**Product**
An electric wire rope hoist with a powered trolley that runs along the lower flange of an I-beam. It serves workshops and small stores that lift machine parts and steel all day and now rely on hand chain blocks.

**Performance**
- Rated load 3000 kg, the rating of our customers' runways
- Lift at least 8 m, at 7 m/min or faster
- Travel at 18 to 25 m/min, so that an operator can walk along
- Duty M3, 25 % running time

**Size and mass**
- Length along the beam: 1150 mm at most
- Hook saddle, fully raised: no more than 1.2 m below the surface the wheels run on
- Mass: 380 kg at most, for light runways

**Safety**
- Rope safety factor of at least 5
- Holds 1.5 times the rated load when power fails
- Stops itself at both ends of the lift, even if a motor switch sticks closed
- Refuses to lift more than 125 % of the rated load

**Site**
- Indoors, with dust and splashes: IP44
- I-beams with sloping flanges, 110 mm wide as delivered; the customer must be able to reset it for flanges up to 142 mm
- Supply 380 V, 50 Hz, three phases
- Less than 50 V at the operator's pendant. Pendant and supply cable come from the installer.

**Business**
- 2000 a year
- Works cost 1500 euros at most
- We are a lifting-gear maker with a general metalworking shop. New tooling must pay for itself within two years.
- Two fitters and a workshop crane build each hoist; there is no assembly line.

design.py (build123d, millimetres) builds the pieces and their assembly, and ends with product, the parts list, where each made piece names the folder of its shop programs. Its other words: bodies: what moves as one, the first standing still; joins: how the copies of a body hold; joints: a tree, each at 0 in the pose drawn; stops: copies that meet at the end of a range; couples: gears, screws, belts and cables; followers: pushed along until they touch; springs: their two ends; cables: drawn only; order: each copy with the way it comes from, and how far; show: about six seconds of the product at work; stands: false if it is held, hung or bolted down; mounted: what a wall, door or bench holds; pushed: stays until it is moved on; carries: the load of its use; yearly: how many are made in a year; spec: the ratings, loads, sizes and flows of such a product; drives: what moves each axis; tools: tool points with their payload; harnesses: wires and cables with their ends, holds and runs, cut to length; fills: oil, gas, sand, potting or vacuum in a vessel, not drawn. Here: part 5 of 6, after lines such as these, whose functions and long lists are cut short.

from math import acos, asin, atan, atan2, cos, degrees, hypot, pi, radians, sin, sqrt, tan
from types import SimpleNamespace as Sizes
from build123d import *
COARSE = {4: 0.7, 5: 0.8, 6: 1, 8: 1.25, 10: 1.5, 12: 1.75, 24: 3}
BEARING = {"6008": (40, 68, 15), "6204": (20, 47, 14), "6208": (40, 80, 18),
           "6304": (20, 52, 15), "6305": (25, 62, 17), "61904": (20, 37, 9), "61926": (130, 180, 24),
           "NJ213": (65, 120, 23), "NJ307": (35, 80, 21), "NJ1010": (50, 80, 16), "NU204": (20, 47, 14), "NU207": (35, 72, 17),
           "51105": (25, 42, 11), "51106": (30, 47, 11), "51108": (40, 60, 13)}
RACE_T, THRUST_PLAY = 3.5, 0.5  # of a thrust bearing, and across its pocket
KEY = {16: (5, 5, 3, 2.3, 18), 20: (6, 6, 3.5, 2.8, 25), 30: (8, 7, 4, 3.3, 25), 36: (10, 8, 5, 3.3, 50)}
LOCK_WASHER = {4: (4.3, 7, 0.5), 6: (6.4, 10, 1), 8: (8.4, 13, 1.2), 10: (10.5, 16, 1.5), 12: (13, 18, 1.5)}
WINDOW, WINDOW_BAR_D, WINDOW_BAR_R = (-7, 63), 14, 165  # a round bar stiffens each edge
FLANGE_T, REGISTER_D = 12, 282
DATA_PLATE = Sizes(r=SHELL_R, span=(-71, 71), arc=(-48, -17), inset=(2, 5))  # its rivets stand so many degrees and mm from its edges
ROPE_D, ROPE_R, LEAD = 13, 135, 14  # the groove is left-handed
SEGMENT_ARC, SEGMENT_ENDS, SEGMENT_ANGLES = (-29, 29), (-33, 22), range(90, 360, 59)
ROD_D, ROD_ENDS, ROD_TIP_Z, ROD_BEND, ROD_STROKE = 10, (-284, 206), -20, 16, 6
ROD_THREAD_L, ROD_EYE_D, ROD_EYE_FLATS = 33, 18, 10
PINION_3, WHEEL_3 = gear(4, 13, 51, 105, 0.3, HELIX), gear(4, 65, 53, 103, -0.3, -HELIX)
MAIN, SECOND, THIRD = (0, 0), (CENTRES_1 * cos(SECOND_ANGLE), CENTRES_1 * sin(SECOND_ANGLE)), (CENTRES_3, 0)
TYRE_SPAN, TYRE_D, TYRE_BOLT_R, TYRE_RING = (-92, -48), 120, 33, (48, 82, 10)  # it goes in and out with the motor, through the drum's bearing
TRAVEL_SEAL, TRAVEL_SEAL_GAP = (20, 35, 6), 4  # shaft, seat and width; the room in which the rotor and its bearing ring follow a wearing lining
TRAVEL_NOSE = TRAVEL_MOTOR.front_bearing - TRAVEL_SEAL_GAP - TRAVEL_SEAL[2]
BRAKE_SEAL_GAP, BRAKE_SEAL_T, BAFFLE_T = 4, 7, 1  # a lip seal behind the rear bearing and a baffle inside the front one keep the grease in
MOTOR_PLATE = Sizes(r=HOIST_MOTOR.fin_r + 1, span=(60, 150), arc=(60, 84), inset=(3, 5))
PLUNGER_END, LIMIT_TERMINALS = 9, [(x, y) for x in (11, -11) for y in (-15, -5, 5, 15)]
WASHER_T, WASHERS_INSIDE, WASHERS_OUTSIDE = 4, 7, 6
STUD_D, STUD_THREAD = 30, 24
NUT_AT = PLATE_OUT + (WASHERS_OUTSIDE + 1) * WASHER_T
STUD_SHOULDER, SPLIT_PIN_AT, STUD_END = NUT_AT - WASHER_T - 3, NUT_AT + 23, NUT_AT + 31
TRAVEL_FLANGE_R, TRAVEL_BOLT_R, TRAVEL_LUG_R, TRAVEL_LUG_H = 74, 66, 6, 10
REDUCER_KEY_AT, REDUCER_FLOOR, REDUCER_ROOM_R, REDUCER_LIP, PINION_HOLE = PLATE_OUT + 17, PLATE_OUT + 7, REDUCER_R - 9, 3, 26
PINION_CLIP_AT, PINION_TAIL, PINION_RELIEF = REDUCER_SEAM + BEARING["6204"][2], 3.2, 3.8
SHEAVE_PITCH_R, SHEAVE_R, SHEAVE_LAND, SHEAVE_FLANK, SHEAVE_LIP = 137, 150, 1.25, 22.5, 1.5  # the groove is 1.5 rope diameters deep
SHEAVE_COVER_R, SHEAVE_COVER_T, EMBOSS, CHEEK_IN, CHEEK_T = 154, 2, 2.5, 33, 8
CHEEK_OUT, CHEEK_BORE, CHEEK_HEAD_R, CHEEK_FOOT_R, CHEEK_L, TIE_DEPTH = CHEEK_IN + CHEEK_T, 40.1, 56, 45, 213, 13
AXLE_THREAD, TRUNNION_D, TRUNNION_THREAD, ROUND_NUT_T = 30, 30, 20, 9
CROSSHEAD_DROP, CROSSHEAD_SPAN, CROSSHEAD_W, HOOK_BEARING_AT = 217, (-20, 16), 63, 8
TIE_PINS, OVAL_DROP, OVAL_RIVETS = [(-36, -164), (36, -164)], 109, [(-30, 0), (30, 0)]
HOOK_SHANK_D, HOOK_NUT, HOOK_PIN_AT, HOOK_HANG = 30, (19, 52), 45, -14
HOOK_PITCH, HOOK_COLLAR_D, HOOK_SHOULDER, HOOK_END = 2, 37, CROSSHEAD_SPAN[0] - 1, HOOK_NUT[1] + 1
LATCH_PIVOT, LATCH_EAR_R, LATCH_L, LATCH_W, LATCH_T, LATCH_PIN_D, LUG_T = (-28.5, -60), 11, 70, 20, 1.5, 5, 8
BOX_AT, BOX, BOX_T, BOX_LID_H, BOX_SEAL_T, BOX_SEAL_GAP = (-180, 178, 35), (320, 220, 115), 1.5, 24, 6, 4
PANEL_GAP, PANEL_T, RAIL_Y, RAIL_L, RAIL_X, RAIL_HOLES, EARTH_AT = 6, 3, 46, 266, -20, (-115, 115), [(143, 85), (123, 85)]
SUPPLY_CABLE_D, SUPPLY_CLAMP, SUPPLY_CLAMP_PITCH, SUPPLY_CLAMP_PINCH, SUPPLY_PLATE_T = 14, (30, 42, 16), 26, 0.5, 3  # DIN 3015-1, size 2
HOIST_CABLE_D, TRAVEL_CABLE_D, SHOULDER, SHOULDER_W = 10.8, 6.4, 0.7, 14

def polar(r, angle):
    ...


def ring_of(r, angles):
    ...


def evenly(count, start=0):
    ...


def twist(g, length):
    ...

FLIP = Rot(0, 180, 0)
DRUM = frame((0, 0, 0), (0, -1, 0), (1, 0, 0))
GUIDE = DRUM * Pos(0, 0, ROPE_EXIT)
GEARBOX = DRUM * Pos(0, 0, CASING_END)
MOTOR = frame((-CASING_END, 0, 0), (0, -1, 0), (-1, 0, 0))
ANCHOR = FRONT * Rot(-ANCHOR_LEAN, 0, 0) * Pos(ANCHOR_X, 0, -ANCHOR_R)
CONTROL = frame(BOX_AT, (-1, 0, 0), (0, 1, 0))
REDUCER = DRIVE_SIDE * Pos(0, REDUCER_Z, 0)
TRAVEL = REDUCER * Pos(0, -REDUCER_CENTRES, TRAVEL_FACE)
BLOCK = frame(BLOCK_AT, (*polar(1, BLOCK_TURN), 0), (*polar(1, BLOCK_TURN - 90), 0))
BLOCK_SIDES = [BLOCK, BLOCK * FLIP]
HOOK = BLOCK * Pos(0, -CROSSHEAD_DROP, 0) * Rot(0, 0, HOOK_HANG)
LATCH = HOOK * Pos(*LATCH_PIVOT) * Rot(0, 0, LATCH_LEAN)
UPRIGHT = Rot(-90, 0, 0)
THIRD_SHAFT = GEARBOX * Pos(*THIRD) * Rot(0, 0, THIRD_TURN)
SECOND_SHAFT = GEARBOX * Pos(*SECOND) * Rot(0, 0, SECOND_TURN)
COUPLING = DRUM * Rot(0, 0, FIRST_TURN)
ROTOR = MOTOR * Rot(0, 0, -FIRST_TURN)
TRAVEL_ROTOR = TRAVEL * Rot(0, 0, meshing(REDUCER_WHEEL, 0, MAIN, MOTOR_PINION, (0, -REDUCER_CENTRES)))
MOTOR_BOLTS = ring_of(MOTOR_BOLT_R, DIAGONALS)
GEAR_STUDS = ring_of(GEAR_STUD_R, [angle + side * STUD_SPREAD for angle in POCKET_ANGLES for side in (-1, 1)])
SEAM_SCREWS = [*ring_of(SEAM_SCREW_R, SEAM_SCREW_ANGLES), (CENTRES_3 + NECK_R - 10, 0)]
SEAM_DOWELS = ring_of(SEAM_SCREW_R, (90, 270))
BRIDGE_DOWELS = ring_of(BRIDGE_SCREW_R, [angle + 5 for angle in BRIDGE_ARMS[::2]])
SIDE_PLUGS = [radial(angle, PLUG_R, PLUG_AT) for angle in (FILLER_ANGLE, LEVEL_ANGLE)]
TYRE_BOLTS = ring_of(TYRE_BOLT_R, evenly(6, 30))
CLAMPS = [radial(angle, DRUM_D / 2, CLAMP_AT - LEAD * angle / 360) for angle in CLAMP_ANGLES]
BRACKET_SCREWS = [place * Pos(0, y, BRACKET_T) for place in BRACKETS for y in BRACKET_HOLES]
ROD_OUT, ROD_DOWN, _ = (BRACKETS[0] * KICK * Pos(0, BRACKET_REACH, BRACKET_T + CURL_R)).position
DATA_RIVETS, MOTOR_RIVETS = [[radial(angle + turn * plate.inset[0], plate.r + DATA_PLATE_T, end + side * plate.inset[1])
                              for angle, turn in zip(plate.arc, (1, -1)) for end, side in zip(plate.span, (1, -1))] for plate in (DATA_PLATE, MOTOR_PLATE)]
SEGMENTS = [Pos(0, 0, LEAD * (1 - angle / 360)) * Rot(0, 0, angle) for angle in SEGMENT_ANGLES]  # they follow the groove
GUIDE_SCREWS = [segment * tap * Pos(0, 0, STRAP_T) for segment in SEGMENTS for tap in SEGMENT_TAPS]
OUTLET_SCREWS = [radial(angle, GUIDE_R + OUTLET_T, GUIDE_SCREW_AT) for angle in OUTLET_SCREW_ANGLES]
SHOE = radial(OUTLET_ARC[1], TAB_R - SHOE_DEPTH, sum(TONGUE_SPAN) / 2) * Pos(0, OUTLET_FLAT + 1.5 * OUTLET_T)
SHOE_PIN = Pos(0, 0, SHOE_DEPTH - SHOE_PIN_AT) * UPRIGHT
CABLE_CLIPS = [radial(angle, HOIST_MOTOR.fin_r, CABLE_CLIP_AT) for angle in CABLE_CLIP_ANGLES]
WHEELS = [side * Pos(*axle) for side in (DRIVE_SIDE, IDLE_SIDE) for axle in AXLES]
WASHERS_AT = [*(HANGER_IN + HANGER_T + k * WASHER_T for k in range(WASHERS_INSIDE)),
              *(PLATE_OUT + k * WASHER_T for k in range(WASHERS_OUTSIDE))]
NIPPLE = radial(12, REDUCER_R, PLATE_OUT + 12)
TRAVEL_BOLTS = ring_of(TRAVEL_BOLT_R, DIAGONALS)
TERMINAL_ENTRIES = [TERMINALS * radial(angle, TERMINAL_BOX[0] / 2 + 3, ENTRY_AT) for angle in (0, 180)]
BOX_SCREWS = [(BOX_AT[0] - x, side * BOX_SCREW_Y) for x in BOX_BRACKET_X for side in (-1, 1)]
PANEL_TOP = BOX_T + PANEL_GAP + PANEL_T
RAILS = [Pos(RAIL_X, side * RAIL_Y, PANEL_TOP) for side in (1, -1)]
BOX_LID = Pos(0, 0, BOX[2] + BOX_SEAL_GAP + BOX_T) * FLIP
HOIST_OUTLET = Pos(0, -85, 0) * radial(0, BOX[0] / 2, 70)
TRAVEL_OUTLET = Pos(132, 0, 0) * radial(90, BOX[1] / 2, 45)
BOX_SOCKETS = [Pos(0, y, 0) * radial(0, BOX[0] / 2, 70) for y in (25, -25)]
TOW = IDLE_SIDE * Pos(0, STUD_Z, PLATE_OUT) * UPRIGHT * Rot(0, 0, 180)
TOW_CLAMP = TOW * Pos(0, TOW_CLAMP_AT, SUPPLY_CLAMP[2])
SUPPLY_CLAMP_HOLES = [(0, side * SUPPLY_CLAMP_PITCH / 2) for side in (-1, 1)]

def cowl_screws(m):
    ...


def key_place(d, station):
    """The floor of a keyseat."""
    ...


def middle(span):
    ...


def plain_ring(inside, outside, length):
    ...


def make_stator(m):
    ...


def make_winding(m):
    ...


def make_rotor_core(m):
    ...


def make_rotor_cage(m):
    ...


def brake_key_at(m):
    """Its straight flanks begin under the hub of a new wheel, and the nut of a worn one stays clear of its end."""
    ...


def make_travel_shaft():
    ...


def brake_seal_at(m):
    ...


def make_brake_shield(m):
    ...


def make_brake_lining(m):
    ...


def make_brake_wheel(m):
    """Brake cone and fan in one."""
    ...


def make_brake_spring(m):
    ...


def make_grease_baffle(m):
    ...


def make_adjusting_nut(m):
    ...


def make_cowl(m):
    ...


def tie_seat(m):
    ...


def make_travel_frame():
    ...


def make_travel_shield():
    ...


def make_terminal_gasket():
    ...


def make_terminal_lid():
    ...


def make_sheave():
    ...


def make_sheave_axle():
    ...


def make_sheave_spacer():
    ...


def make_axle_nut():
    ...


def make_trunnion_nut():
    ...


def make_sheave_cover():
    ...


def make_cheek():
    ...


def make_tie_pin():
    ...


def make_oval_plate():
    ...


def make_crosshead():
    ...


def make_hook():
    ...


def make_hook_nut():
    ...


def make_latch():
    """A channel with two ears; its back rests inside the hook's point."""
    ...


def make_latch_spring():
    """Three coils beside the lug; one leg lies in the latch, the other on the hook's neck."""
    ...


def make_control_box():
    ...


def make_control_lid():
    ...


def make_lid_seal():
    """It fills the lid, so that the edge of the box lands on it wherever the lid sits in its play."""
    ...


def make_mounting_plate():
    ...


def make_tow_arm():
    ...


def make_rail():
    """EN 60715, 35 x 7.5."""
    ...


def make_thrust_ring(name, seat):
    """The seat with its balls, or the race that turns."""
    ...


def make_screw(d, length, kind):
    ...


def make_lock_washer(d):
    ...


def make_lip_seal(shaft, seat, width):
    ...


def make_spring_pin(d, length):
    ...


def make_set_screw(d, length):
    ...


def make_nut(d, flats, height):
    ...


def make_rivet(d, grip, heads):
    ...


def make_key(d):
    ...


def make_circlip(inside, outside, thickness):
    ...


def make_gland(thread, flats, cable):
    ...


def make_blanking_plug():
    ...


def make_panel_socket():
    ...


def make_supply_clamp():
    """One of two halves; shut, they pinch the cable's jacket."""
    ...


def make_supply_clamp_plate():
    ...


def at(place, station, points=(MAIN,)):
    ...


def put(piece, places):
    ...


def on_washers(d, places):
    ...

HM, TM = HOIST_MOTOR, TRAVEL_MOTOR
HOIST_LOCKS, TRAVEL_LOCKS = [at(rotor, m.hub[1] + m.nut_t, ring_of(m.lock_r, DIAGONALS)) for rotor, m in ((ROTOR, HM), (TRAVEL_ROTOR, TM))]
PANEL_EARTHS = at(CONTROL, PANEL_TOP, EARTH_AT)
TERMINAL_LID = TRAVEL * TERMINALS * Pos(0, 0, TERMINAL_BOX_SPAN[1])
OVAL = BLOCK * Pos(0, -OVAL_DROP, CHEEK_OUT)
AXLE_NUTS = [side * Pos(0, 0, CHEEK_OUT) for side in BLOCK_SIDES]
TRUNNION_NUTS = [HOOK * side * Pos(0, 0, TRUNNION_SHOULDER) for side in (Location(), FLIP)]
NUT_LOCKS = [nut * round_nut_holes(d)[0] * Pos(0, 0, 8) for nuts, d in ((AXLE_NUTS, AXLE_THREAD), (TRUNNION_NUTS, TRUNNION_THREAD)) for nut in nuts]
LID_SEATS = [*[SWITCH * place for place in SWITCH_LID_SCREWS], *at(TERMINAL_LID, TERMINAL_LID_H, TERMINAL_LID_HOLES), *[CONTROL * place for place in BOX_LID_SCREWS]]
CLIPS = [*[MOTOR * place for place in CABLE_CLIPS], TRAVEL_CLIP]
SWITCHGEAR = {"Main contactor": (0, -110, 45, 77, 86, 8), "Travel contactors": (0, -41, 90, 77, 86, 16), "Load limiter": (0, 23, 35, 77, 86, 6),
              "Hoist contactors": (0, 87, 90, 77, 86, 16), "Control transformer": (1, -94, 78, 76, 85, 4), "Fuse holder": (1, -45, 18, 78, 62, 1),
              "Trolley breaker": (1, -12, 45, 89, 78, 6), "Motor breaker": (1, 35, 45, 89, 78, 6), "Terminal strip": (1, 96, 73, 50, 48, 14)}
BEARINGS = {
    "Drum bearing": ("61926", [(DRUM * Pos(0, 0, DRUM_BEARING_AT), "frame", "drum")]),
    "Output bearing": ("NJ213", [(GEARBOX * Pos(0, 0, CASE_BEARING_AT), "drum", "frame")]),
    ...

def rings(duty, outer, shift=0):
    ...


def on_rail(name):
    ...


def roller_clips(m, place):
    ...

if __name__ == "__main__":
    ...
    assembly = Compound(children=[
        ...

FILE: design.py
        REDUCER * key_place(20, REDUCER_KEY_AT) * make_key(20),  # Key 6-1
        REDUCER * Pos(0, 0, PINION_CLIP_AT) * make_circlip(19, 23.5, 1.2),  # Pinion circlip-1
        *rings("Reducer bearing", False),  # Reducer bearing inner
        *rings("Reducer bearing", True),  # Reducer bearing outer

        TRAVEL * make_travel_frame(),  # Travel motor frame-1
        TRAVEL * make_travel_shield(),  # Travel drive shield-1
        TRAVEL * make_brake_shield(TM),  # Travel brake shield-1
        TRAVEL * make_stator(TM),  # Travel stator-1
        TRAVEL * make_winding(TM),  # Travel winding-1
        TRAVEL_ROTOR * make_travel_shaft(),  # Travel motor shaft-1
        TRAVEL_ROTOR * make_rotor_core(TM),  # Travel rotor core-1
        TRAVEL_ROTOR * make_rotor_cage(TM),  # Travel rotor cage-1
        TRAVEL * Pos(0, 0, TM.core[1]) * make_brake_spring(TM),  # Travel brake spring-1
        TRAVEL * Pos(0, 0, TM.thrust_at) * make_thrust_ring(TM.thrust, False),  # Travel thrust race-1
        TRAVEL * Pos(0, 0, TM.thrust_at + RACE_T) * make_thrust_ring(TM.thrust, True),  # Travel thrust seat-1
        TRAVEL_ROTOR * key_place(TM.key, brake_key_at(TM)) * make_key(TM.key),  # Key 5-1
        TRAVEL_ROTOR * make_brake_wheel(TM),  # Travel brake wheel-1
        TRAVEL_ROTOR * make_brake_lining(TM),  # Travel brake lining-1
        TRAVEL_ROTOR * Pos(0, 0, TM.hub[1]) * make_adjusting_nut(TM),  # Travel adjusting nut-1
        *put(make_lock_washer(4), TRAVEL_LOCKS),  # Travel lock washer
        *put(make_screw(4, 16, "socket"), on_washers(4, TRAVEL_LOCKS)),  # Travel lock screw
        TRAVEL * make_cowl(TM),  # Travel cowl-1
        *put(make_screw(5, 12, "socket"), [p * FLIP for p in at(TRAVEL, tie_seat(TM), ring_of(TM.tie_r, evenly(4)))]),  # Travel shield screw
        *put(make_screw(5, 20, "socket"), at(TRAVEL, TM.end + TM.ear_t, ring_of(TM.ear_r, TM.ear_angles))),  # Travel brake screw
        *rings("Travel roller bearing", False),  # Travel roller bearing inner
        *rings("Travel roller bearing", True),  # Travel roller bearing outer
        *roller_clips(TM, TRAVEL),  # Travel circlip
        TRAVEL * Pos(0, 0, TRAVEL_NOSE) * make_lip_seal(*TRAVEL_SEAL),  # Travel motor seal-1
        TRAVEL * Pos(0, 0, TM.front_bearing + BEARING[TM.roller][2]) * make_grease_baffle(TM),  # Travel grease baffle-1
        TRAVEL * Pos(0, 0, brake_seal_at(TM)) * make_lip_seal(*BEARING[TM.roller][:2], BRAKE_SEAL_T),  # Travel brake seal-1
        *put(make_screw(6, 40, "socket"), at(TRAVEL, TM.flange[1] + TRAVEL_LUG_H, TRAVEL_BOLTS)),  # Travel motor screw
        TERMINAL_LID * make_terminal_gasket(),  # Terminal gasket-1
        TERMINAL_LID * make_terminal_lid(),  # Terminal lid-1
        *put(make_screw(4, 25, "pan"), on_washers(4, LID_SEATS[2:4])),  # Terminal lid screw
        TRAVEL * TERMINAL_ENTRIES[0] * make_blanking_plug(),  # Blanking plug-1
        *put(make_gland(16, 19, TRAVEL_CABLE_D), [TRAVEL * TERMINAL_ENTRIES[1], CONTROL * TRAVEL_OUTLET]),  # Travel gland

        BLOCK * make_sheave(),  # Sheave-1
        *rings("Sheave bearing", False),  # Sheave bearing inner
        *rings("Sheave bearing", True),  # Sheave bearing outer
        BLOCK * Pos(0, 0, -SHEAVE_LAND) * make_circlip(72, 83.5, 2 * SHEAVE_LAND),  # Sheave circlip-1
        BLOCK * Pos(0, 0, -SHEAVE_LAND) * plain_ring(40.1, 50, 2 * SHEAVE_LAND),  # Sheave washer-1
        BLOCK * make_sheave_axle(),  # Sheave axle-1
        *put(make_sheave_spacer(), [side * Pos(0, 0, SHEAVE_LAND + BEARING["6208"][2]) for side in BLOCK_SIDES]),  # Sheave spacer
        *put(make_sheave_cover(), BLOCK_SIDES),  # Sheave cover
        *put(make_cheek(), [side * Pos(0, 0, CHEEK_IN) for side in BLOCK_SIDES]),  # Cheek
        *put(make_axle_nut(), AXLE_NUTS),  # Axle nut
        *put(make_tie_pin(), at(BLOCK, 0, TIE_PINS)),  # Tie pin
        *put(make_screw(6, 16, "button"), [p for side in BLOCK_SIDES for p in at(side, CHEEK_OUT, TIE_PINS)]),  # Tie screw
        OVAL * make_oval_plate(),  # Oval plate-1
        HOOK * make_crosshead(),  # Crosshead-1
        *put(make_trunnion_nut(), TRUNNION_NUTS),  # Trunnion nut
        *put(make_set_screw(4, 8), NUT_LOCKS),  # Locking screw
        HOOK * UPRIGHT * Pos(0, 0, HOOK_BEARING_AT) * make_thrust_ring("51106", True),  # Hook bearing seat-1
        HOOK * UPRIGHT * Pos(0, 0, HOOK_NUT[0] - RACE_T) * make_thrust_ring("51106", False),  # Hook bearing race-1
        HOOK * make_hook(),  # Hook-1
        HOOK * UPRIGHT * make_hook_nut(),  # Hook nut-1
        HOOK * Pos(0, HOOK_PIN_AT, -22.5) * make_spring_pin(6, 45),  # Hook pin-1
        LATCH * make_latch(),  # Latch-1
        LATCH * Pos(0, 0, LUG_T / 2 + 0.5) * make_latch_spring(),  # Latch spring-1
        LATCH * Pos(0, 0, LATCH_W / 2 + 0.5) * make_rivet(LATCH_PIN_D, LATCH_W + 1, 2),  # Latch rivet-1

        CONTROL * make_control_box(),  # Control box-1
        *put(make_lock_washer(6), at(CONTROL, BOX_T, BOX_SCREWS)),  # Box washer
        *put(plain_ring(6.4, 14, PANEL_GAP - LOCK_WASHER[6][2]), on_washers(6, at(CONTROL, BOX_T, BOX_SCREWS))),  # Plate spacer
        CONTROL * Pos(0, 0, PANEL_TOP - PANEL_T) * make_mounting_plate(),  # Mounting plate-1
        *put(make_screw(6, 25, "socket"), at(CONTROL, PANEL_TOP, BOX_SCREWS)),  # Box screw
        *put(make_rail(), [CONTROL * p for p in RAILS]),  # Rail
        *put(make_screw(5, 8, "pan"), [CONTROL * p * Pos(x, 0, 1) for p in RAILS for x in RAIL_HOLES]),  # Rail screw
        *put(plain_ring(5.3, 10, 0.6), PANEL_EARTHS),  # Earth lock washer
        *put(make_screw(5, 8, "pan"), [p * Pos(0, 0, 0.6) for p in PANEL_EARTHS]),  # Earth screw
        on_rail("Main contactor"),  # Main contactor-1
        on_rail("Travel contactors"),  # Travel contactors-1
        on_rail("Hoist contactors"),  # Hoist contactors-1
        on_rail("Control transformer"),  # Control transformer-1
        on_rail("Fuse holder"),  # Fuse holder-1
        on_rail("Motor breaker"),  # Motor breaker-1
        on_rail("Trolley breaker"),  # Trolley breaker-1
        on_rail("Load limiter"),  # Load limiter-1
        on_rail("Terminal strip"),  # Terminal strip-1
        CONTROL * BOX_SOCKETS[0] * make_panel_socket(),  # Supply inlet-1
        CONTROL * BOX_SOCKETS[1] * make_panel_socket(),  # Pendant socket-1
        *put(make_nut(20, 26, 5), [CONTROL * p * Pos(0, 0, -BOX_T - 5) for p in BOX_SOCKETS]),  # Connector nut
        TOW * make_tow_arm(),  # Tow arm-1
        *put(make_supply_clamp(), [TOW_CLAMP * FLIP, TOW_CLAMP]),  # Supply clamp
        TOW_CLAMP * Pos(0, 0, SUPPLY_CLAMP[2]) * make_supply_clamp_plate(),  # Supply clamp plate-1
        *put(make_screw(6, 45, "hex"), at(TOW_CLAMP, SUPPLY_CLAMP[2] + SUPPLY_PLATE_T, SUPPLY_CLAMP_HOLES)),  # Supply clamp screw
        CONTROL * HOIST_OUTLET * Pos(0, 0, -BOX_T - 5) * make_nut(20, 26, 5),  # Gland nut 20-1
        CONTROL * TRAVEL_OUTLET * Pos(0, 0, -BOX_T - 5) * make_nut(16, 22, 5),  # Gland nut 16-1
        CONTROL * Pos(0, 0, BOX[2] + BOX_SEAL_GAP - BOX_SEAL_T) * make_lid_seal(),  # Lid seal-1
        CONTROL * BOX_LID * make_control_lid(),  # Control lid-1
        *put(make_lock_washer(4), LID_SEATS),  # Lid washer
        *put(make_screw(4.2, 9.5, "pan"), on_washers(4, LID_SEATS[4:])),  # Control lid screw
    ])


# ================================================================ Product
BLUE, DARK_BLUE, PRIMER = "#0a66b0 paint", "#0b4a72 paint", "#5a1f1c paint"
ZINC, BUFF, BLACK, STEEL, ROPE = "zinc steel", "#b5ad80 paint", "blackened steel", "steel", "#6f7473 paint"
S235, S355, C45, DC01 = "mild steel S235", "structural steel S355", "steel C45", "steel DC01"
IRON, DUCTILE, GEAR_STEEL, LAMINATIONS = "cast iron GJL-300", "ductile iron", "case-hardening steel 20MnCr5", "electrical steel M400-50A"
RIGHT, LEFT, BACK, FORE, UP, DOWN = [1, 0, 0], [-1, 0, 0], [0, 1, 0], [0, -1, 0], [0, 0, 1], [0, 0, -1]

MADE = {
    "Casing shell": (S235, BLUE), "Motor flange": (S235, BLUE), "Gearbox flange": (S235, BLUE), "Hanger plate": (S235, BLUE),
    "Hanger rib": (S235, BLUE), "Box bracket": (S235, BLUE), "Data plate": ("aluminium 1050-H14", "aluminium"),
    "Window bar": (S235, BLUE), "Motor plate": ("aluminium 1050-H14", "aluminium"), "Wedge socket": ("cast steel", BLUE), "Wedge": ("cast steel", ZINC),
    "Drum": (S355, PRIMER), "Drive disc": (S355, PRIMER), "Bearing disc": (S355, PRIMER), "Rope clamp": ("cast steel", BLACK),
    "Guide front": (DUCTILE, BUFF), "Guide rear": (DUCTILE, BUFF), "Outlet plate": (S235, BUFF),
    "Outlet rib": (S235, BUFF), "Guide shoe": ("PA6", "white plastic"), "Limit rod": (S235, ZINC), "Rod bracket": (DC01, ZINC), "Limit stop": (S235, ZINC),
    "Gear case": (IRON, BLUE), "Gear gasket": ("rubber NBR", "#0a4a80 rubber"), "Gear cover": (IRON, BLUE), "Bearing bridge": (DUCTILE, PRIMER),
    "First shaft": (GEAR_STEEL, STEEL), "Second shaft": (GEAR_STEEL, STEEL), "Third shaft": (GEAR_STEEL, STEEL),
    "Hollow shaft": (GEAR_STEEL, STEEL), "First wheel": (GEAR_STEEL, STEEL), "Second wheel": (GEAR_STEEL, STEEL),
    "Output wheel": (GEAR_STEEL, STEEL), "Second spacer": (S355, STEEL), "Third spacer": (S355, STEEL), "Output spacer": (S355, STEEL),
    "Coupling sleeve": (C45, BLACK), "Intermediate shaft": (C45, STEEL), "Coupling hub": (C45, BLACK),
    **{f"{motor} {name}": made for motor in ("Hoist", "Travel") for name, made in {
        "motor frame": (IRON, BLUE), "drive shield": (IRON, BLUE), "brake shield": (IRON, BLUE), "stator": (LAMINATIONS, STEEL),
        "winding": ("copper winding", "copper"), "motor shaft": ("alloy steel 42CrMo4", STEEL), "rotor core": (LAMINATIONS, STEEL),
        "rotor cage": ("aluminium A380", "aluminium"),
        "brake spring": ("spring steel", BLACK), "brake wheel": (IRON, "black paint"),
        "brake lining": ("bakelite", "#4a3524 plastic"),
        "adjusting nut": (C45, BLACK), "cowl": (DC01, BLUE)}.items()},
    "Switch box": ("aluminium A356", BLUE), "Switch lid": (DC01, BLUE), "Switch plate": ("aluminium 1050-H14", "#c9c7a8 paint"),
    "Rod eye": ("free-cutting steel 11SMnPb30", ZINC),
    "Drive plate": (S355, BLUE), "Idler plate": (S355, BLUE), "Wheel axle": (S355, BLUE), "Drive wheel": ("ductile iron GJS-600", DARK_BLUE),
    "Idler wheel": ("ductile iron GJS-600", DARK_BLUE), "Trolley stud": ("alloy steel 42CrMo4", BLACK),
    "Reducer case": (IRON, BLUE), "Reducer cover": (IRON, BLUE), "Travel pinion": (GEAR_STEEL, STEEL), "Reducer wheel": (C45, STEEL),
    "Terminal lid": ("aluminium A356", BLUE), "Terminal gasket": ("rubber NBR", "black rubber"), "Switch gasket": ("rubber NBR", "black rubber"),
    "Sheave": (DUCTILE, DARK_BLUE), "Sheave axle": (C45, BLUE), "Sheave spacer": (S355, STEEL), "Sheave cover": (DC01, BLUE),
    "Cheek": (S355, BLUE), "Axle nut": (C45, BLUE), "Tie pin": ("free-cutting steel 11SMnPb30", BLUE),
    "Oval plate": ("aluminium 1050-H14", "aluminium"), "Crosshead": (C45, BLUE), "Trunnion nut": (C45, BLUE),
    "Hook": ("alloy steel 42CrMo4", BLUE), "Hook nut": ("alloy steel 42CrMo4", BLACK), "Latch": (DC01, ZINC),
    "Control box": (DC01, BLUE), "Control lid": (DC01, BLUE), "Mounting plate": ("galvanised steel DX51D", ZINC), "Lid seal": ("foam", "black rubber"),
    "Guide strap": ("spring steel", BLACK), "Stud spacer": (S355, BLUE), "Hoist grease baffle": (DC01, STEEL), "Travel grease baffle": (DC01, STEEL),
    "Tow arm": (S235, BLUE),
}
SEALED = {"Drum bearing": (550, 1100), "Pilot bearing": (12, 25)}  # no oil reaches these; grams of the two rings
# Screws are class 8.8, and those without a lock washer go in with thread locker; the ball bearings of wheels and sheave are sealed (2RS)
STANDARD = {
    "Clamp bolt": ("ISO7380 M10x30", BLACK), "Guide screw": ("ISO7380 M5x8", BLACK), "Outlet screw": ("ISO4762 M6x12", BLACK),
    "Bracket screw": ("ISO7045 M5x8", ZINC), "Stop screw": ("ISO7045 M5x10", ZINC), "Rod nut": ("ISO4035 M10", ZINC),
    "Frame earth screw": ("ISO7045 M4x6", "brass"), "Gearbox nut": ("ISO4032 M10", BLUE), "Cover screw": ("ISO4762 M8x55", BLACK),
    "Dowel": ("ISO2338 8x20", STEEL), "Bridge screw": ("ISO4762 M10x30", BLACK), "Tyre bolt": ("ISO4017 M8x20", ZINC),
    "Set screw": ("ISO4026 M6x8", BLACK), "Hoist lock screw": ("ISO4017 M6x25", ZINC), "Hoist cowl screw": ("ISO7045 M6x12", BLUE),
    "Hoist shield screw": ("ISO4762 M8x20", BLUE), "Hoist brake screw": ("ISO4762 M8x25", BLACK),
    "Motor bolt": ("ISO4017 M12x35", BLUE), "Switch box screw": ("ISO4762 M6x16", ZINC), "Cap screw": ("ISO7045 M4x6", BLUE),
    "Board screw": ("ISO7045 M4x16", ZINC), "Track washer": ("ISO7089 M30", "#0d3446 paint"), "Stud washer": ("ISO7089 M24", BLACK),
    "Reducer screw": ("ISO4762 M8x60", BLUE), "Travel lock screw": ("ISO4762 M4x16", BLACK), "Travel shield screw": ("ISO4762 M5x12", BLACK),
    "Travel brake screw": ("ISO4762 M5x20", BLACK), "Travel motor screw": ("ISO4762 M6x40", BLUE), "Terminal lid screw": ("ISO7045 M4x25", BLUE),
    "Tie screw": ("ISO7380 M6x16", BLUE), "Locking screw": ("ISO4026 M4x8", BLACK), "Latch rivet": ("RIVET 5x21", ZINC),
    "Box screw": ("ISO4762 M6x25", ZINC), "Rail screw": ("ISO7045 M5x8", ZINC), "Earth screw": ("ISO7045 M5x8", "brass"),
    "Clip screw": ("ISO7045 M5x8", ZINC), "Stator screw": ("ISO4026 M6x8", BLUE), "Control lid screw": ("TAPPING 4.2x9.5", ZINC),
    "Supply clamp screw": ("ISO4017 M6x45", ZINC),
    **{f"{duty} {ring}": (f"BEARING {size}", STEEL) for duty, (size, _) in BEARINGS.items() if size.isdigit() and duty not in SEALED for ring in ("inner", "outer")},
}
BEARING_STEEL, TWIN = "bearing steel 100Cr6", "two spring entries a terminal, rail clip"
LIMIT_NAME = ("power-cut hoist limit switch 380 V 20 A, two main poles each way with bridged outputs and a leading control contact, "
              "self-centring plunger with 6 mm of stroke each way")
TYRE_NAME = "tyre coupling element 120 x 44, 100 N m, bonded to two tapped steel rings"
# What it is sold as, material, finish, grams
UNITS = {
    "Drive rivet": ("drive rivet ISO 8746 2.5 x 5", STEEL, ZINC, 0.3), "Grommet": ("push-in cable grommet 14 x 12", "rubber", "black rubber", 2),
    "Lead bush": ("push-in cable bush 16 x 40", "rubber", "black rubber", 3),
    "Rope dead end": ("wire rope 13 mm 6x37, looped end", STEEL, ROPE, 390), "Rope dead turns": ("wire rope 13 mm 6x37, drum end", STEEL, ROPE, 1500),
    "Rope clip": ("wire rope clip DIN 741 13", STEEL, ROPE, 130),
    "Gearbox stud": ("stud DIN 939 M10 x 25", STEEL, BLUE, 20),
    "Filler plug": ("breather plug M16x1.5", STEEL, "red paint", 35), "Oil plug": ("sealing screw plug M16x1.5", STEEL, BLUE, 30),
    **{f"Key {w}": (f"parallel key DIN 6885 A {w} x {h} x {length}", STEEL, STEEL, round(w * h * length * 0.0074)) for w, h, _, _, length in KEY.values()},
    "Output seal": ("lip seal NBR 65 x 85 x 10", "rubber NBR", "black rubber", 40), "Input seal": ("lip seal NBR 20 x 37 x 7", "rubber NBR", "black rubber", 9),
    "Hoist motor seal": ("lip seal NBR 35 x 55 x 8", "rubber NBR", "black rubber", 18),
    "Travel motor seal": ("lip seal NBR 20 x 35 x 6", "rubber NBR", "black rubber", 7), "Reducer seal": ("lip seal NBR 28 x 40 x 7 with dust lip", "rubber NBR", "black rubber", 8),
    "Hoist brake seal": ("lip seal NBR 35 x 72 x 7", "rubber NBR", "black rubber", 35), "Travel brake seal": ("lip seal NBR 20 x 47 x 7", "rubber NBR", "black rubber", 16),
    **{f"{duty} {ring}": (f"ball bearing {BEARINGS[duty][0]}-2RS, sealed and greased for life", BEARING_STEEL, STEEL, grams)
       for duty, masses in SEALED.items() for ring, grams in zip(("inner", "outer"), masses)},
    "Pilot circlip": ("circlip DIN 472 37", "spring steel", BLACK, 4), "Hoist circlip": ("circlip DIN 472 72", "spring steel", BLACK, 17),
    "Travel circlip": ("circlip DIN 472 47", "spring steel", BLACK, 7), "Wheel circlip": ("circlip DIN 471 35", "spring steel", BLACK, 5),
    "Pinion circlip": ("circlip DIN 471 20", "spring steel", BLACK, 1.5),
    "Sheave circlip": ("circlip DIN 472 80", "spring steel", BLACK, 22), "Sheave washer": ("support washer DIN 988 40 x 50 x 2.5", STEEL, STEEL, 14),
    "Hub circlip": ("circlip DIN 472 68", "spring steel", BLACK, 16), "Hub washer": ("support washer DIN 988 35 x 45 x 2.5", STEEL, STEEL, 12),
    "Earth lock washer": ("serrated lock washer DIN 6798 A 5.3", "spring steel", ZINC, 0.3),
    **{f"{name} washer": (f"ribbed lock washer DIN 9250 M{d}", "spring steel", finish, grams) for name, d, finish, grams in (
        ("Clamp", 10, BLACK, 1.3), ("Bridge", 10, BLACK, 1.3), ("Gearbox", 10, BLUE, 1.3), ("Motor", 12, BLUE, 1.4), ("Tyre", 8, BLACK, 0.8),
        ("Hoist lock", 6, BLACK, 0.4), ("Travel lock", 4, BLACK, 0.1), ("Frame earth", 4, ZINC, 0.1), ("Lid", 4, ZINC, 0.1), ("Box", 6, ZINC, 0.4))},
    "Hook pin": ("spring pin ISO 8752 6 x 45", "spring steel", BLACK, 6), "Shoe pin": ("spring pin ISO 8752 4 x 8", "spring steel", ZINC, 0.5),
    "Coupling tyre": (TYRE_NAME, "rubber NR", "black rubber", 170), "Tyre ring": (TYRE_NAME, STEEL, ZINC, 250),
    **{f"{duty} bearing {ring}": ("cylindrical roller bearing " + BEARINGS[f"{duty} bearing"][0], BEARING_STEEL, STEEL, grams)
       for duty, *masses in (("Hoist roller", 75, 225), ("Travel roller", 25, 85), ("Tread", 75, 225),
                             ("Bridge", 85, 185), ("Output", 330, 740), ("Pinion", 140, 350))
       for ring, grams in zip(("inner", "outer"), masses)},
    **{f"{duty} {ring}": (f"thrust ball bearing {size}", BEARING_STEEL, STEEL, grams)
       for duty, size, *masses in (("Hoist thrust", HM.thrust, 78, 42), ("Travel thrust", TM.thrust, 32, 24), ("Hook bearing", "51106", 36, 27))
       for ring, grams in zip(("seat", "race"), masses)},

    "Eye bolt": ("eye bolt DIN 580 M8", STEEL, DARK_BLUE, 55),
    "Limit switch": (LIMIT_NAME, "bakelite", "black plastic", 110), "Limit plunger": (LIMIT_NAME, STEEL, ZINC, 12),
    "Terminal board": ("motor terminal board, six M4 studs, 500 V 25 A", "bakelite", "#6b3a1e plastic", 40),
    "Hoist gland": ("cable gland M20x1.5", "PA6", "white plastic", 12), "Travel gland": ("cable gland M16x1.5", "PA6", "black plastic", 8),
    "Cable clip": ("P-clip for 11 mm cable", STEEL, ZINC, 5), "Travel cable clip": ("P-clip for 6.5 mm cable", STEEL, ZINC, 4),
    "Blanking plug": ("blanking plug M16x1.5", "PA6", "#0b3050 plastic", 2),
    "Gland nut 20": ("gland lock nut M20x1.5", "PA6", "grey plastic", 2), "Gland nut 16": ("gland lock nut M16x1.5", "PA6", "grey plastic", 1.5),
    "Hub cap": ("bore end cap 72 x 7", STEEL, DARK_BLUE, 40), "Castle nut": ("castle nut DIN 935 M24", STEEL, BLACK, 115),
    "Split pin": ("split pin ISO 1234 5 x 40", STEEL, ZINC, 7), "Grease nipple": ("grease nipple DIN 71412 M6", STEEL, ZINC, 3),
    "Latch spring": ("torsion spring, wire 1, three coils of 8, legs 12 degrees wider than fitted", "stainless spring steel 301", STEEL, 1),
    "Plate spacer": ("spacer sleeve 6.4 x 14 x 5", STEEL, ZINC, 5), "Rail": (f"DIN rail 35 x 7.5 x {RAIL_L}", STEEL, ZINC, 95),
    "Main contactor": (f"contactor 18 A AC-3, coil 36 V, {TWIN}", "PA6", "light grey plastic", 330),
    "Hoist contactors": (f"interlocked reversing contactor pair 18 A AC-3, coils 36 V, line side and middle pole bridged, {TWIN}", "PA6", "light grey plastic", 700),
    "Travel contactors": (f"interlocked reversing contactor pair 9 A AC-3, coils 36 V, line side bridged, load side bridged with poles 1 and 3 crossed, {TWIN}",
                          "PA6", "light grey plastic", 680),
    "Control transformer": ("control transformer 380 V to 36 V 50 VA with 0.25 A primary fuse and two 0 V terminals, rail clip", STEEL, "dark grey plastic", 1300),
    "Fuse holder": ("fuse holder 10 x 38 with 2 A fuse, rail clip", "PA6", "white plastic", 60),
    "Motor breaker": (f"motor circuit breaker 9 to 14 A, lockable isolator with thermal trip, {TWIN}", "PA6", "dark grey plastic", 260),
    "Trolley breaker": (f"three-pole circuit breaker 1 to 1.6 A with thermal trip, {TWIN}", "PA6", "dark grey plastic", 250),
    "Load limiter": ("true-power load monitor 3 x 380 V, 2 to 20 A, with latch, 36 V reset input and phase-sequence relay, rail clip", "PA6", "white plastic", 190),
    "Terminal strip": ("terminal strip 14 x 2.5 mm2, four of them bridged earth terminals, rail clip", "PA6", "grey plastic", 110),
    "Supply inlet": ("panel plug M23 power, 3 poles and earth, 630 V 28 A", "brass", "nickel", 60),
    "Pendant socket": ("panel socket M23, 8 poles, 36 V", "brass", "nickel", 55), "Connector nut": ("lock nut M20x1.5, nickel-plated brass", "brass", "nickel", 11),
    "Supply clamp": ("half of a cable clamp DIN 3015-1, size 2, for 14 mm", "PA6", "black plastic", 12),
    "Supply clamp plate": ("cover plate DIN 3015-1, size 2", STEEL, ZINC, 28),
}


def thread(male, d, pitch, start, end, point=MAIN):
    return {"male": male, "d": d, "pitch": pitch, "from": [*point, start], "to": [*point, end]}


THREADS = {
    **{name: [thread(True, 16, 1.5, 0, -7)] for name in ("Filler plug", "Oil plug", "Travel gland", "Blanking plug")},
    **{name: [thread(True, 20, 1.5, 0, -8)] for name in ("Hoist gland", "Supply inlet", "Pendant socket")},
    **{name: [thread(False, 20, 1.5, 0, 5)] for name in ("Gland nut 20", "Connector nut")}, "Gland nut 16": [thread(False, 16, 1.5, 0, 5)],
    "Eye bolt": [thread(True, 8, 1.25, 0, -13)], "Grease nipple": [thread(True, 6, 1, 0, -5)],
    "Tyre ring": [thread(False, 8, 1.25, 0, TYRE_RING[2], point) for point in TYRE_BOLTS],
    "Limit plunger": [thread(False, 5, 0.8, PLUNGER_END - 10, PLUNGER_END)], "Rod eye": [thread(True, 5, 0.8, PLUNGER_END - 8, PLUNGER_END)],
    "Limit rod": [thread(True, ROD_D, COARSE[ROD_D], 0, 0)
                  | {end: [ROD_ENDS[0], ROD_TIP_Z + ROD_DOWN + up, 0] for end, up in (("from", ROD_THREAD_L), ("to", 0))}],
    "Gearbox stud": [thread(True, 10, 1.5, 0, -FLANGE_T), thread(True, 10, 1.5, 6, 25)],
    "Castle nut": [thread(False, STUD_THREAD, 3, 0, 27)],
    "Trolley stud": [thread(True, STUD_THREAD, 3, side * (NUT_AT - 1), side * STUD_END) for side in (-1, 1)],
    **{f"{name} motor shaft": [thread(True, *m.thread, m.hub[1] - m.wear + 3, m.hub[1] + m.nut_t + 4)] for name, m in (("Hoist", HM), ("Travel", TM))},
    **{f"{name} adjusting nut": [thread(False, *m.thread, 0, m.nut_t)] for name, m in (("Hoist", HM), ("Travel", TM))},
    "Sheave axle": [thread(True, AXLE_THREAD, 1.5, side * CHEEK_OUT, side * (CHEEK_OUT + ROUND_NUT_T + 2)) for side in (-1, 1)],
    "Crosshead": [thread(True, TRUNNION_THREAD, 1.5, side * (CHEEK_OUT + 1), side * (CHEEK_OUT + ROUND_NUT_T + 1)) for side in (-1, 1)],
    "Axle nut": [thread(False, AXLE_THREAD, 1.5, 0, ROUND_NUT_T)], "Trunnion nut": [thread(False, TRUNNION_THREAD, 1.5, 0, ROUND_NUT_T)],
    "Hook": [thread(True, HOOK_SHANK_D, HOOK_PITCH, 0, 0) | {"from": [0, HOOK_NUT[0], 0], "to": [0, HOOK_NUT[1] - 1, 0]}], "Hook nut": [thread(False, HOOK_SHANK_D, HOOK_PITCH, *HOOK_NUT)],
}
PIECES = {
    **{name: {"folder": name.lower().replace(" ", "_"), "material": material, "finish": finish} for name, (material, finish) in MADE.items()},
    **{name: {"bought": size, "finish": finish} for name, (size, finish) in STANDARD.items()},
    **{name: dict(zip(("bought", "material", "finish", "grams"), unit)) for name, unit in UNITS.items()},
}
for name, piece in PIECES.items():
    if name in THREADS:
        piece["threads"] = THREADS[name]
    if name.endswith(("circlip", "Guide strap")):
        piece["flexible"] = True
PIECES["Split pin"]["set"] = PIECES["Latch rivet"]["set"] = True


def point(place, x=0, y=0, z=0):
    return [round(v, 3) for v in (place * Pos(x, y, z)).position]


def way(place, x=0, y=0, z=1):
    return [round(v, 6) for v in ((place * Pos(x, y, z)).position - place.position).normalized()]


def one(*names):
    return [f"{name}-1" for name in names]


def many(name, first, last=None):
    return [f"{name}-{k}" for k in (range(first, last + 1) if last else range(1, first + 1))]


def pair(duty, k=1):  # the inner ring of a roller bearing is fitted on its shaft, apart from the outer one
    return [f"{duty} inner-{k}", f"{duty} outer-{k}"]


def seated(duty, shaft, housing, k=1):
    """None stands for a push fit."""
    return [[ring, seat, "press"] for ring, seat in zip(pair(duty, k), (shaft, housing)) if seat]


def hinge(name, place, on="frame", **more):
    return {"name": name, "type": "hinge", "on": on, "moves": name, "at": point(place), "axis": way(place), **more}


def step(copies, side=None, travel=80, **more):
    return {"put": [copies] if isinstance(copies, str) else copies, **({"from": side, "travel": travel} if side else {}), **more}


def each(name, base, places, first=1, travel=40):
    """One step for each screw, along its own axis."""
    return [step(f"{name}-{k}", way(base * place), travel) for k, place in enumerate(places, first)]


def group(name, *steps):
    return {"group": name, "steps": list(steps)}


def meshed(copy, g, place, travel):
    """A helical gear is screwed into mesh."""
    return step(copy, LEFT, travel, lead=round(360 / twist(g, 1), 1), at=point(place))


def rotor_of(motor):
    return one(*[f"{motor} {name}" for name in ("motor shaft", "rotor core", "rotor cage", "brake wheel", "brake lining", "adjusting nut")]) \
        + many(f"{motor} lock washer", 4) + many(f"{motor} lock screw", 4)


def motor_joins(motor):
    shaft, frame_, front, rear, stator, core = one(*[f"{motor} {n}" for n in ("motor shaft", "motor frame", "drive shield", "brake shield", "stator", "rotor core")])
    return [[stator, frame_, "press"], [f"{motor} winding-1", stator, "glue"],  # shrunk in, and varnished in its slots
            [core, shaft, "press"], [f"{motor} rotor cage-1", core, "overmould"],
            [f"{motor} brake lining-1", f"{motor} brake wheel-1", "glue"], [f"{motor} motor seal-1", front, "press"],
            [f"{motor} brake seal-1", rear, "press"],
            *seated(f"{motor} roller bearing", shaft, None), *seated(f"{motor} roller bearing", shaft, None, 2)]


def motor_steps(motor, m, place, *keys):
    """Stator, shields and rotor are built aside; the rotor enters from the wide end of the cone."""
    fan, drive, far = way(place), way(place, z=-1), 2 * m.end + 100
    return [
        step(f"{motor} motor frame-1"),
        group(f"{motor} stator", step(f"{motor} stator-1"), step(f"{motor} winding-1", in_place="wound")),
        step(f"@{motor} stator", drive, far), step(f"Stator screw-{1 if m is HM else 2}", DOWN, 30),
        group(f"{motor} brake end", step(f"{motor} brake shield-1"), step(one(f"{motor} thrust seat", f"{motor} thrust race"), drive),
              step(pair(f"{motor} roller bearing", 2), fan), step(f"{motor} circlip-2", fan)),
        step(f"@{motor} brake end", fan), step(many(f"{motor} brake screw", len(m.ear_angles)), fan),
        group(f"{motor} rotor", step(f"{motor} rotor core-1"), step(f"{motor} rotor cage-1", fan),  # the cage is cast into the slots
              step(f"{motor} motor shaft-1", drive, far), step(f"{motor} brake spring-1", fan, far)),
        step(f"@{motor} rotor", drive, far), step(f"{motor} brake seal-1", fan, 100),
        group(f"{motor} drive end", step(f"{motor} drive shield-1"), step(pair(f"{motor} roller bearing"), fan),
              step(f"{motor} grease baffle-1", fan), step(f"{motor} circlip-1", fan), step(f"{motor} motor seal-1", drive)),
        step(f"@{motor} drive end", drive, far), step(many(f"{motor} shield screw", 4), drive, far),
        *[step(key, path=[[12 * v for v in way(place, 1, 0, 0)], [80 * v for v in fan]]) for key in keys],
        group(f"{motor} brake", step(f"{motor} brake wheel-1"), step(f"{motor} brake lining-1", drive)),
        step(f"@{motor} brake", fan), step(f"{motor} adjusting nut-1", fan), step(many(f"{motor} lock washer", 4), fan), step(many(f"{motor} lock screw", 4), fan),
    ]


def wheel_steps(k, wheel, inward):
    return [group(f"wheel {k}", step(wheel), step(pair("Wheel bearing", k), inward), step([f"Hub circlip-{k}", f"Hub washer-{k}"], inward),
                  step(f"Hub washer-{k + len(WHEELS)}", inward), step(pair("Tread bearing", k), inward)),
            step(f"@wheel {k}", inward), step(f"Wheel circlip-{k}", inward), step(f"Hub cap-{k}", inward)]


def segment_steps(k):
    """A rear segment of the guide is laid into the groove at the window, and pushed round along it."""
    screws, along = GUIDE_SCREWS[2 * k - 2:2 * k], LEAD * (SEGMENT_ANGLES[k - 1] - middle(WINDOW)) / 360
    return [group(f"segment {k}", step(f"Guide rear-{k}"), *each("Guide screw", GUIDE, screws, 2 * k - 1)),
            step(f"@segment {k}", path=[[along, 0, 0], [120 * v for v in WINDOW_WAY]], lead=-LEAD, at=point(DRUM))]


def washer_steps(layers):
    return [step(many("Track washer", 4 * k + first, 4 * k + first + 1), side, 130) for k in layers for first, side in ((1, FORE), (3, BACK))]


WHEEL_COPIES = many("Drive wheel", 2) + many("Idler wheel", 2)
BODIES = {
    "frame": ["Casing shell-1"],
    "drum": one("Drum", "Drive disc", "Bearing disc", "Rope dead turns", "Hollow shaft", "Output wheel", "Output spacer", "Input seal", "Pilot circlip")
    + many("Rope clamp", 3) + many("Clamp washer", 3) + many("Clamp bolt", 3),
    "third shaft": one("Third shaft", "Second wheel", "Third spacer", "Key 10"),
    "second shaft": one("Second shaft", "First wheel", "Second spacer", "Key 8"),
    "first shaft": one("First shaft", "Coupling sleeve", "Intermediate shaft", "Coupling tyre", "Hoist thrust race")
    + many("Tyre ring", 2) + many("Coupling hub", 2) + many("Tyre washer", 12) + many("Tyre bolt", 12) + many("Set screw", 2),
    "hoist rotor": rotor_of("Hoist"),
    "rope guide": one("Guide front", "Guide strap", "Outlet plate", "Outlet rib", "Guide shoe", "Shoe pin")
    + many("Guide rear", len(SEGMENTS)) + many("Guide screw", len(GUIDE_SCREWS)) + many("Outlet screw", 3),
    "limit rod": one("Limit rod", "Rod eye", "Limit plunger") + many("Limit stop", 2) + many("Stop screw", 2) + many("Rod nut", 2),
    **{f"wheel {k}": [wheel, f"Hub cap-{k}", f"Hub circlip-{k}"] for k, wheel in enumerate(WHEEL_COPIES, 1)},
    "travel pinion": one("Travel pinion", "Reducer wheel", "Key 6", "Pinion circlip"),
    "travel motor": one("Travel thrust race"),  # it turns with the rotor, but does not slide
    "travel rotor": rotor_of("Travel") + ["Key 5-1"],
    "block": one("Sheave axle", "Sheave washer", "Oval plate") + many("Locking screw", 2) + many("Drive rivet", 5, 6) + many("Tie screw", 4)
    + [copy for name in ("Sheave spacer", "Sheave cover", "Cheek", "Axle nut", "Tie pin") for copy in many(name, 2)],
    "sheave": one("Sheave", "Sheave circlip"),
    "crosshead": one("Crosshead", "Hook bearing seat") + many("Trunnion nut", 2) + many("Locking screw", 3, 4),
    "hook": one("Hook", "Hook nut", "Hook pin", "Hook bearing race", "Latch rivet", "Latch spring"),
    "latch": one("Latch"),
}
for duty, (_, copies) in BEARINGS.items():
    for k, (_, *bodies) in enumerate(copies, 1):
        for ring, body in zip(pair(duty, k), bodies):
            BODIES[body].append(ring)

WINDOW_WAY = way(DRUM, *polar(1, middle(WINDOW)), 0)
FACE, REAR, SHANK = way(BLOCK), way(BLOCK, z=-1), way(HOOK, 0, 1, 0)
# The shafts are slid into mesh sideways while their bearings are just clear of the cover
UNSEAT = 19
DOWELS = many("Dowel", len(SEAM_DOWELS + BRIDGE_DOWELS))
COVER_DROPPED = {copy: [UNSEAT, 0, 0] for copy in one("Gear cover") + DOWELS}


def unmeshed(centre, mate, by):
    """The move that takes a shaft straight out of its mate's teeth."""
    return [round(by * v, 2) for v in way(GEARBOX, centre[0] - mate[0], centre[1] - mate[1], 0)]


ORDER = [
    # The casing is welded, then bored
    step("Casing shell-1"), step("Motor flange-1", LEFT), step("Gearbox flange-1", RIGHT), step(many("Hanger rib", 3), UP),
    step(many("Hanger plate", 2), UP, 100), step(many("Box bracket", 2), BACK, 100), step("Wedge socket-1", BACK), step(many("Window bar", 2), WINDOW_WAY),
    step("Data plate-1", way(DRUM, *polar(1, middle(DATA_PLATE.arc)), 0)), *each("Drive rivet", DRUM, DATA_RIVETS),
    step("Grommet-1", FORE), step("Grommet-2", BACK),
    # Each shaft gets its wheel and bearings on the bench; the three are meshed above their seats in the cover, and lowered together.
    # The inner rings of the roller bearings go on their shafts warm, and are listed with their outer rings
    group("gearbox", step("Gear cover-1"), step(DOWELS, LEFT, 120),
          group("third shaft", step("Third shaft-1"), step("Key 10-1", way(THIRD_SHAFT, 1, 0, 0)), step("Second wheel-1", RIGHT, 120),
                step("Third spacer-1", RIGHT), step(pair("Third bearing"), RIGHT)),
          step("@third shaft", path=[[-UNSEAT, 0, 0], [0, *THIRD], [-250, 0, 0]]),
          group("second shaft", step("Second shaft-1"), step("Key 8-1", way(SECOND_SHAFT, 1, 0, 0)), step("First wheel-1", RIGHT),
                step("Second spacer-1", RIGHT), step(pair("Second bearing"), RIGHT), step(pair("Second bearing", 2), LEFT)),
          step("@second shaft", path=[unmeshed(SECOND, THIRD, 8), [0, *SECOND], [-250, 0, 0]], aside=COVER_DROPPED),
          group("first shaft", step("First shaft-1"), step(pair("First bearing"), RIGHT), step(pair("Pilot bearing"), LEFT)),
          step("@first shaft", path=[unmeshed(MAIN, SECOND, 20), [-250, 0, 0]], aside=COVER_DROPPED),
          group("bridge", step("Bearing bridge-1"), step(pair("Bridge bearing"), LEFT)),
          step("@bridge", LEFT, 260), step(many("Bridge washer", 3), LEFT, 150), step(many("Bridge screw", 3), LEFT, 150), step("Output spacer-1", LEFT, 250),
          meshed("Output wheel-1", WHEEL_3, GEARBOX, 250),
          step("Hollow shaft-1", LEFT, 250), step("Pilot circlip-1", LEFT), step("Input seal-1", LEFT), step("Gear gasket-1", LEFT, 170),
          group("case", step("Gear case-1"), step(pair("Output bearing"), RIGHT), step(pair("Pinion bearing"), RIGHT), step("Output seal-1", LEFT)),
          step("@case", LEFT, 170), step(many("Cover screw", len(SEAM_SCREWS)), LEFT, 100),
          step("Filler plug-1", way(GEARBOX * SIDE_PLUGS[0])), step("Oil plug-1", way(GEARBOX * SIDE_PLUGS[1])), step("Oil plug-2", RIGHT),
          # The drum is welded, stress-relieved, grooved and bored. It is set on the upright gearbox, where its spline can be seen, and the casing is lowered over it
          group("drum", step("Drum-1"), step("Drive disc-1", RIGHT), step("Bearing disc-1", LEFT, 100), step(pair("Drum bearing"), LEFT, 100)),
          step("@drum", LEFT, 120)),
    step(many("Gearbox stud", 8), RIGHT), step("@gearbox", RIGHT, 500),
    *[step(f"Gearbox {name}-{k}", path=[[14, 0, 0], [60 * v for v in way(GEARBOX, *stud, 0)]]) for k, stud in enumerate(GEAR_STUDS, 1) for name in ("washer", "nut")],
    group("hoist motor", *motor_steps("Hoist", HM, ROTOR), step("Eye bolt-1", UP),
          step("Motor plate-1", way(MOTOR, *polar(1, MOTOR_PLATE.arc[0]), 0)), *each("Drive rivet", MOTOR, MOTOR_RIVETS, 7),
          group("coupling", step(["Coupling tyre-1", *many("Tyre ring", 2)]), step("Coupling hub-1", LEFT),
                step(many("Tyre washer", 6), LEFT), step(many("Tyre bolt", 6), LEFT), step("Coupling hub-2", RIGHT),
                step(many("Tyre washer", 7, 12), RIGHT), step(many("Tyre bolt", 7, 12), RIGHT), step("Intermediate shaft-1", RIGHT),
                step("Coupling sleeve-1", RIGHT), step(many("Set screw", 2), way(COUPLING, 1, 0, 0))),
          step("@coupling", RIGHT)),
    step("@hoist motor", LEFT, 420),
    *[step(f"Motor {name}-{k}", path=[[-42, 0, 0], [60 * v for v in way(MOTOR, *bolt, 0)]]) for k, bolt in enumerate(MOTOR_BOLTS, 1) for name in ("washer", "bolt")],
    step("Hoist cowl-1", LEFT, 160), *each("Hoist cowl screw", MOTOR, cowl_screws(HM)),
    # The guide is fitted and changed through the window; the strap is fed round the drum with its segments, and is listed after them
    *[fit for k in range(len(SEGMENTS), 0, -1) for fit in segment_steps(k)], step("Guide front-1", WINDOW_WAY), step("Guide strap-1", in_place="threaded"),
    group("outlet", step("Outlet plate-1"), step("Outlet rib-1", RIGHT), step("Guide shoe-1", way(GUIDE * SHOE)),
          step("Shoe pin-1", way(GUIDE * SHOE * SHOE_PIN))),
    step("@outlet", WINDOW_WAY), *each("Outlet screw", GUIDE, OUTLET_SCREWS),
    group("switch box", step("Switch box-1"), step(one("Limit switch", "Limit plunger"), FORE), step("Terminal board-1", FORE),
          step(many("Board screw", 4), FORE), step("Frame earth washer-1", FORE), step("Frame earth screw-1", FORE),
          step("Rod eye-1", RIGHT), step("Hoist gland-1", DOWN)),
    step("Switch gasket-1", FORE), step("@switch box", FORE), step(many("Switch box screw", 2), FORE), step("Lead bush-1", FORE, 110),
    group("limit rod", step("Limit rod-1"), *[step(copy, RIGHT, 420) for copy in ("Limit stop-1", "Rod bracket-1", "Limit stop-2", "Rod bracket-2")],
          step(many("Stop screw", 2), UP), step("Rod nut-1", DOWN, 40)),
    step("@limit rod", UP, 250), *each("Bracket screw", DRUM, BRACKET_SCREWS), step("Rod nut-2", DOWN, 40),
    # Rope and hook block
    step("Rope dead turns-1", in_place="wound"), *[fit for name in ("Rope clamp", "Clamp washer", "Clamp bolt") for fit in each(name, DRUM, CLAMPS, travel=70)],
    group("hook block",
          group("rear cheek", step("Cheek-2"), step("Sheave cover-2", FACE)), step("@rear cheek"),
          step("Sheave axle-1", FACE, 120), step("Sheave spacer-2", FACE, 120),
          group("sheave", step("Sheave-1"), step("Sheave circlip-1", FACE), step(pair("Sheave bearing", 2), REAR), step("Sheave washer-1", FACE),
                step(pair("Sheave bearing"), FACE)),
          step("@sheave", FACE, 120), step("Sheave spacer-1", FACE), step(many("Tie pin", 2), FACE), step(many("Tie screw", 3, 4), REAR),
          group("hook", step("Hook-1"), step("Crosshead-1", SHANK), step(one("Hook bearing seat", "Hook bearing race"), SHANK), step("Hook nut-1", SHANK),
                step("Hook pin-1", FACE), step("Latch spring-1", FACE),
                step("Latch-1", way(LATCH, *polar(-1, 20), 0), 12, turn={"at": point(LATCH), "axis": FACE, "angle": 20}), step("Latch rivet-1", FACE)),
          step("@hook", FACE, 120),
          group("front cheek", step("Cheek-1"), step("Sheave cover-1", REAR), step("Oval plate-1", FACE), step(many("Drive rivet", 5, 6), FACE)),
          step("@front cheek", FACE), step(many("Tie screw", 2), FACE), step(one("Axle nut", "Trunnion nut"), FACE),
          step(["Axle nut-2", "Trunnion nut-2"], REAR), *each("Locking screw", Location(), NUT_LOCKS, travel=20)),
    step("@hook block", DOWN),
    # The rope's loop draws the wedge in, and the clip is bolted round both legs
    step("Wedge-1", way(ANCHOR, 0, 1, 0), 100), step("Rope dead end-1", in_place="threaded"), step("Rope clip-1", way(ANCHOR, 0, -1, 0), 130),
    # Trolley
    step(many("Stud spacer", 2), UP), step(many("Trolley stud", 2), FORE, 260), *washer_steps(range(WASHERS_INSIDE)),
    group("drive side", step("Drive plate-1"), step(many("Wheel axle", 2), BACK),
          *wheel_steps(1, "Drive wheel-1", BACK), *wheel_steps(2, "Drive wheel-2", BACK)),
    step("@drive side", FORE, 160),
    group("idle side", step("Idler plate-1"), step(many("Wheel axle", 3, 4), FORE), step("Tow arm-1", BACK),
          *wheel_steps(3, "Idler wheel-1", FORE), *wheel_steps(4, "Idler wheel-2", FORE)),
    step("@idle side", BACK, 160), *washer_steps(range(WASHERS_INSIDE, len(WASHERS_AT))),
    *[step(many(name, first, first + 1), side) for name in ("Stud washer", "Castle nut") for first, side in ((1, FORE), (3, BACK))],
    step(many("Split pin", 4), UP),
    group("reducer", step("Travel pinion-1"), group("reducer case", step("Reducer case-1"), step("Reducer seal-1", FORE)),
          step("@reducer case", FORE), step(pair("Reducer bearing"), FORE),
          step("Key 6-1", path=[[6, 0, 0], [0, -60, 0]]), step("Reducer wheel-1", FORE),
          step(pair("Reducer bearing", 2), FORE), step("Pinion circlip-1", FORE), step("Reducer cover-1", FORE),
          step("Grease nipple-1", way(REDUCER * NIPPLE))),
    step("@reducer", FORE, 130), step(many("Reducer screw", 4), FORE),
    group("travel motor", *motor_steps("Travel", TM, TRAVEL_ROTOR, "Key 5-1"), step("Terminal board-2", UP), step(many("Board screw", 5, 6), UP),
          step("Frame earth washer-2", UP), step("Frame earth screw-2", UP), step("Blanking plug-1", RIGHT), step("Travel gland-1", LEFT)),
    step("@travel motor", FORE), step(many("Travel motor screw", 4), FORE, 240), step("Travel cowl-1", FORE, 100),
    *each("Cap screw", TRAVEL, cowl_screws(TM), 3),
    # Controls; the lids go on after wiring
    step("Control box-1", BACK), step(many("Box washer", 4), BACK, 130), step(many("Plate spacer", 4), BACK, 130),
    step("Mounting plate-1", BACK, 130), step(many("Box screw", 4), BACK, 140),
    step(many("Rail", 2) + many("Earth lock washer", 2), BACK, 130), step(many("Rail screw", 4) + many("Earth screw", 2), BACK, 130),
    step(one(*SWITCHGEAR), BACK, 130),
    step("Travel gland-2", UP), step(one("Supply inlet", "Pendant socket") + ["Hoist gland-2"], LEFT),
    step(["Gland nut 20-1", *many("Connector nut", 2)], path=[[8, 0, 0], [0, 70, 0]]),
    step("Gland nut 16-1", path=[[0, 0, -8], [0, 100, 0]]),
    *each("Cable clip", MOTOR, CABLE_CLIPS, travel=25), step("Travel cable clip-1", UP, 25), *each("Clip screw", Location(), CLIPS, travel=25),
    step("Switch lid-1", FORE), step("Switch plate-1", FORE), step("Terminal gasket-1", UP), step("Terminal lid-1", UP),
    group("control lid", step("Control lid-1"), step("Lid seal-1", FORE)), step("@control lid", BACK),
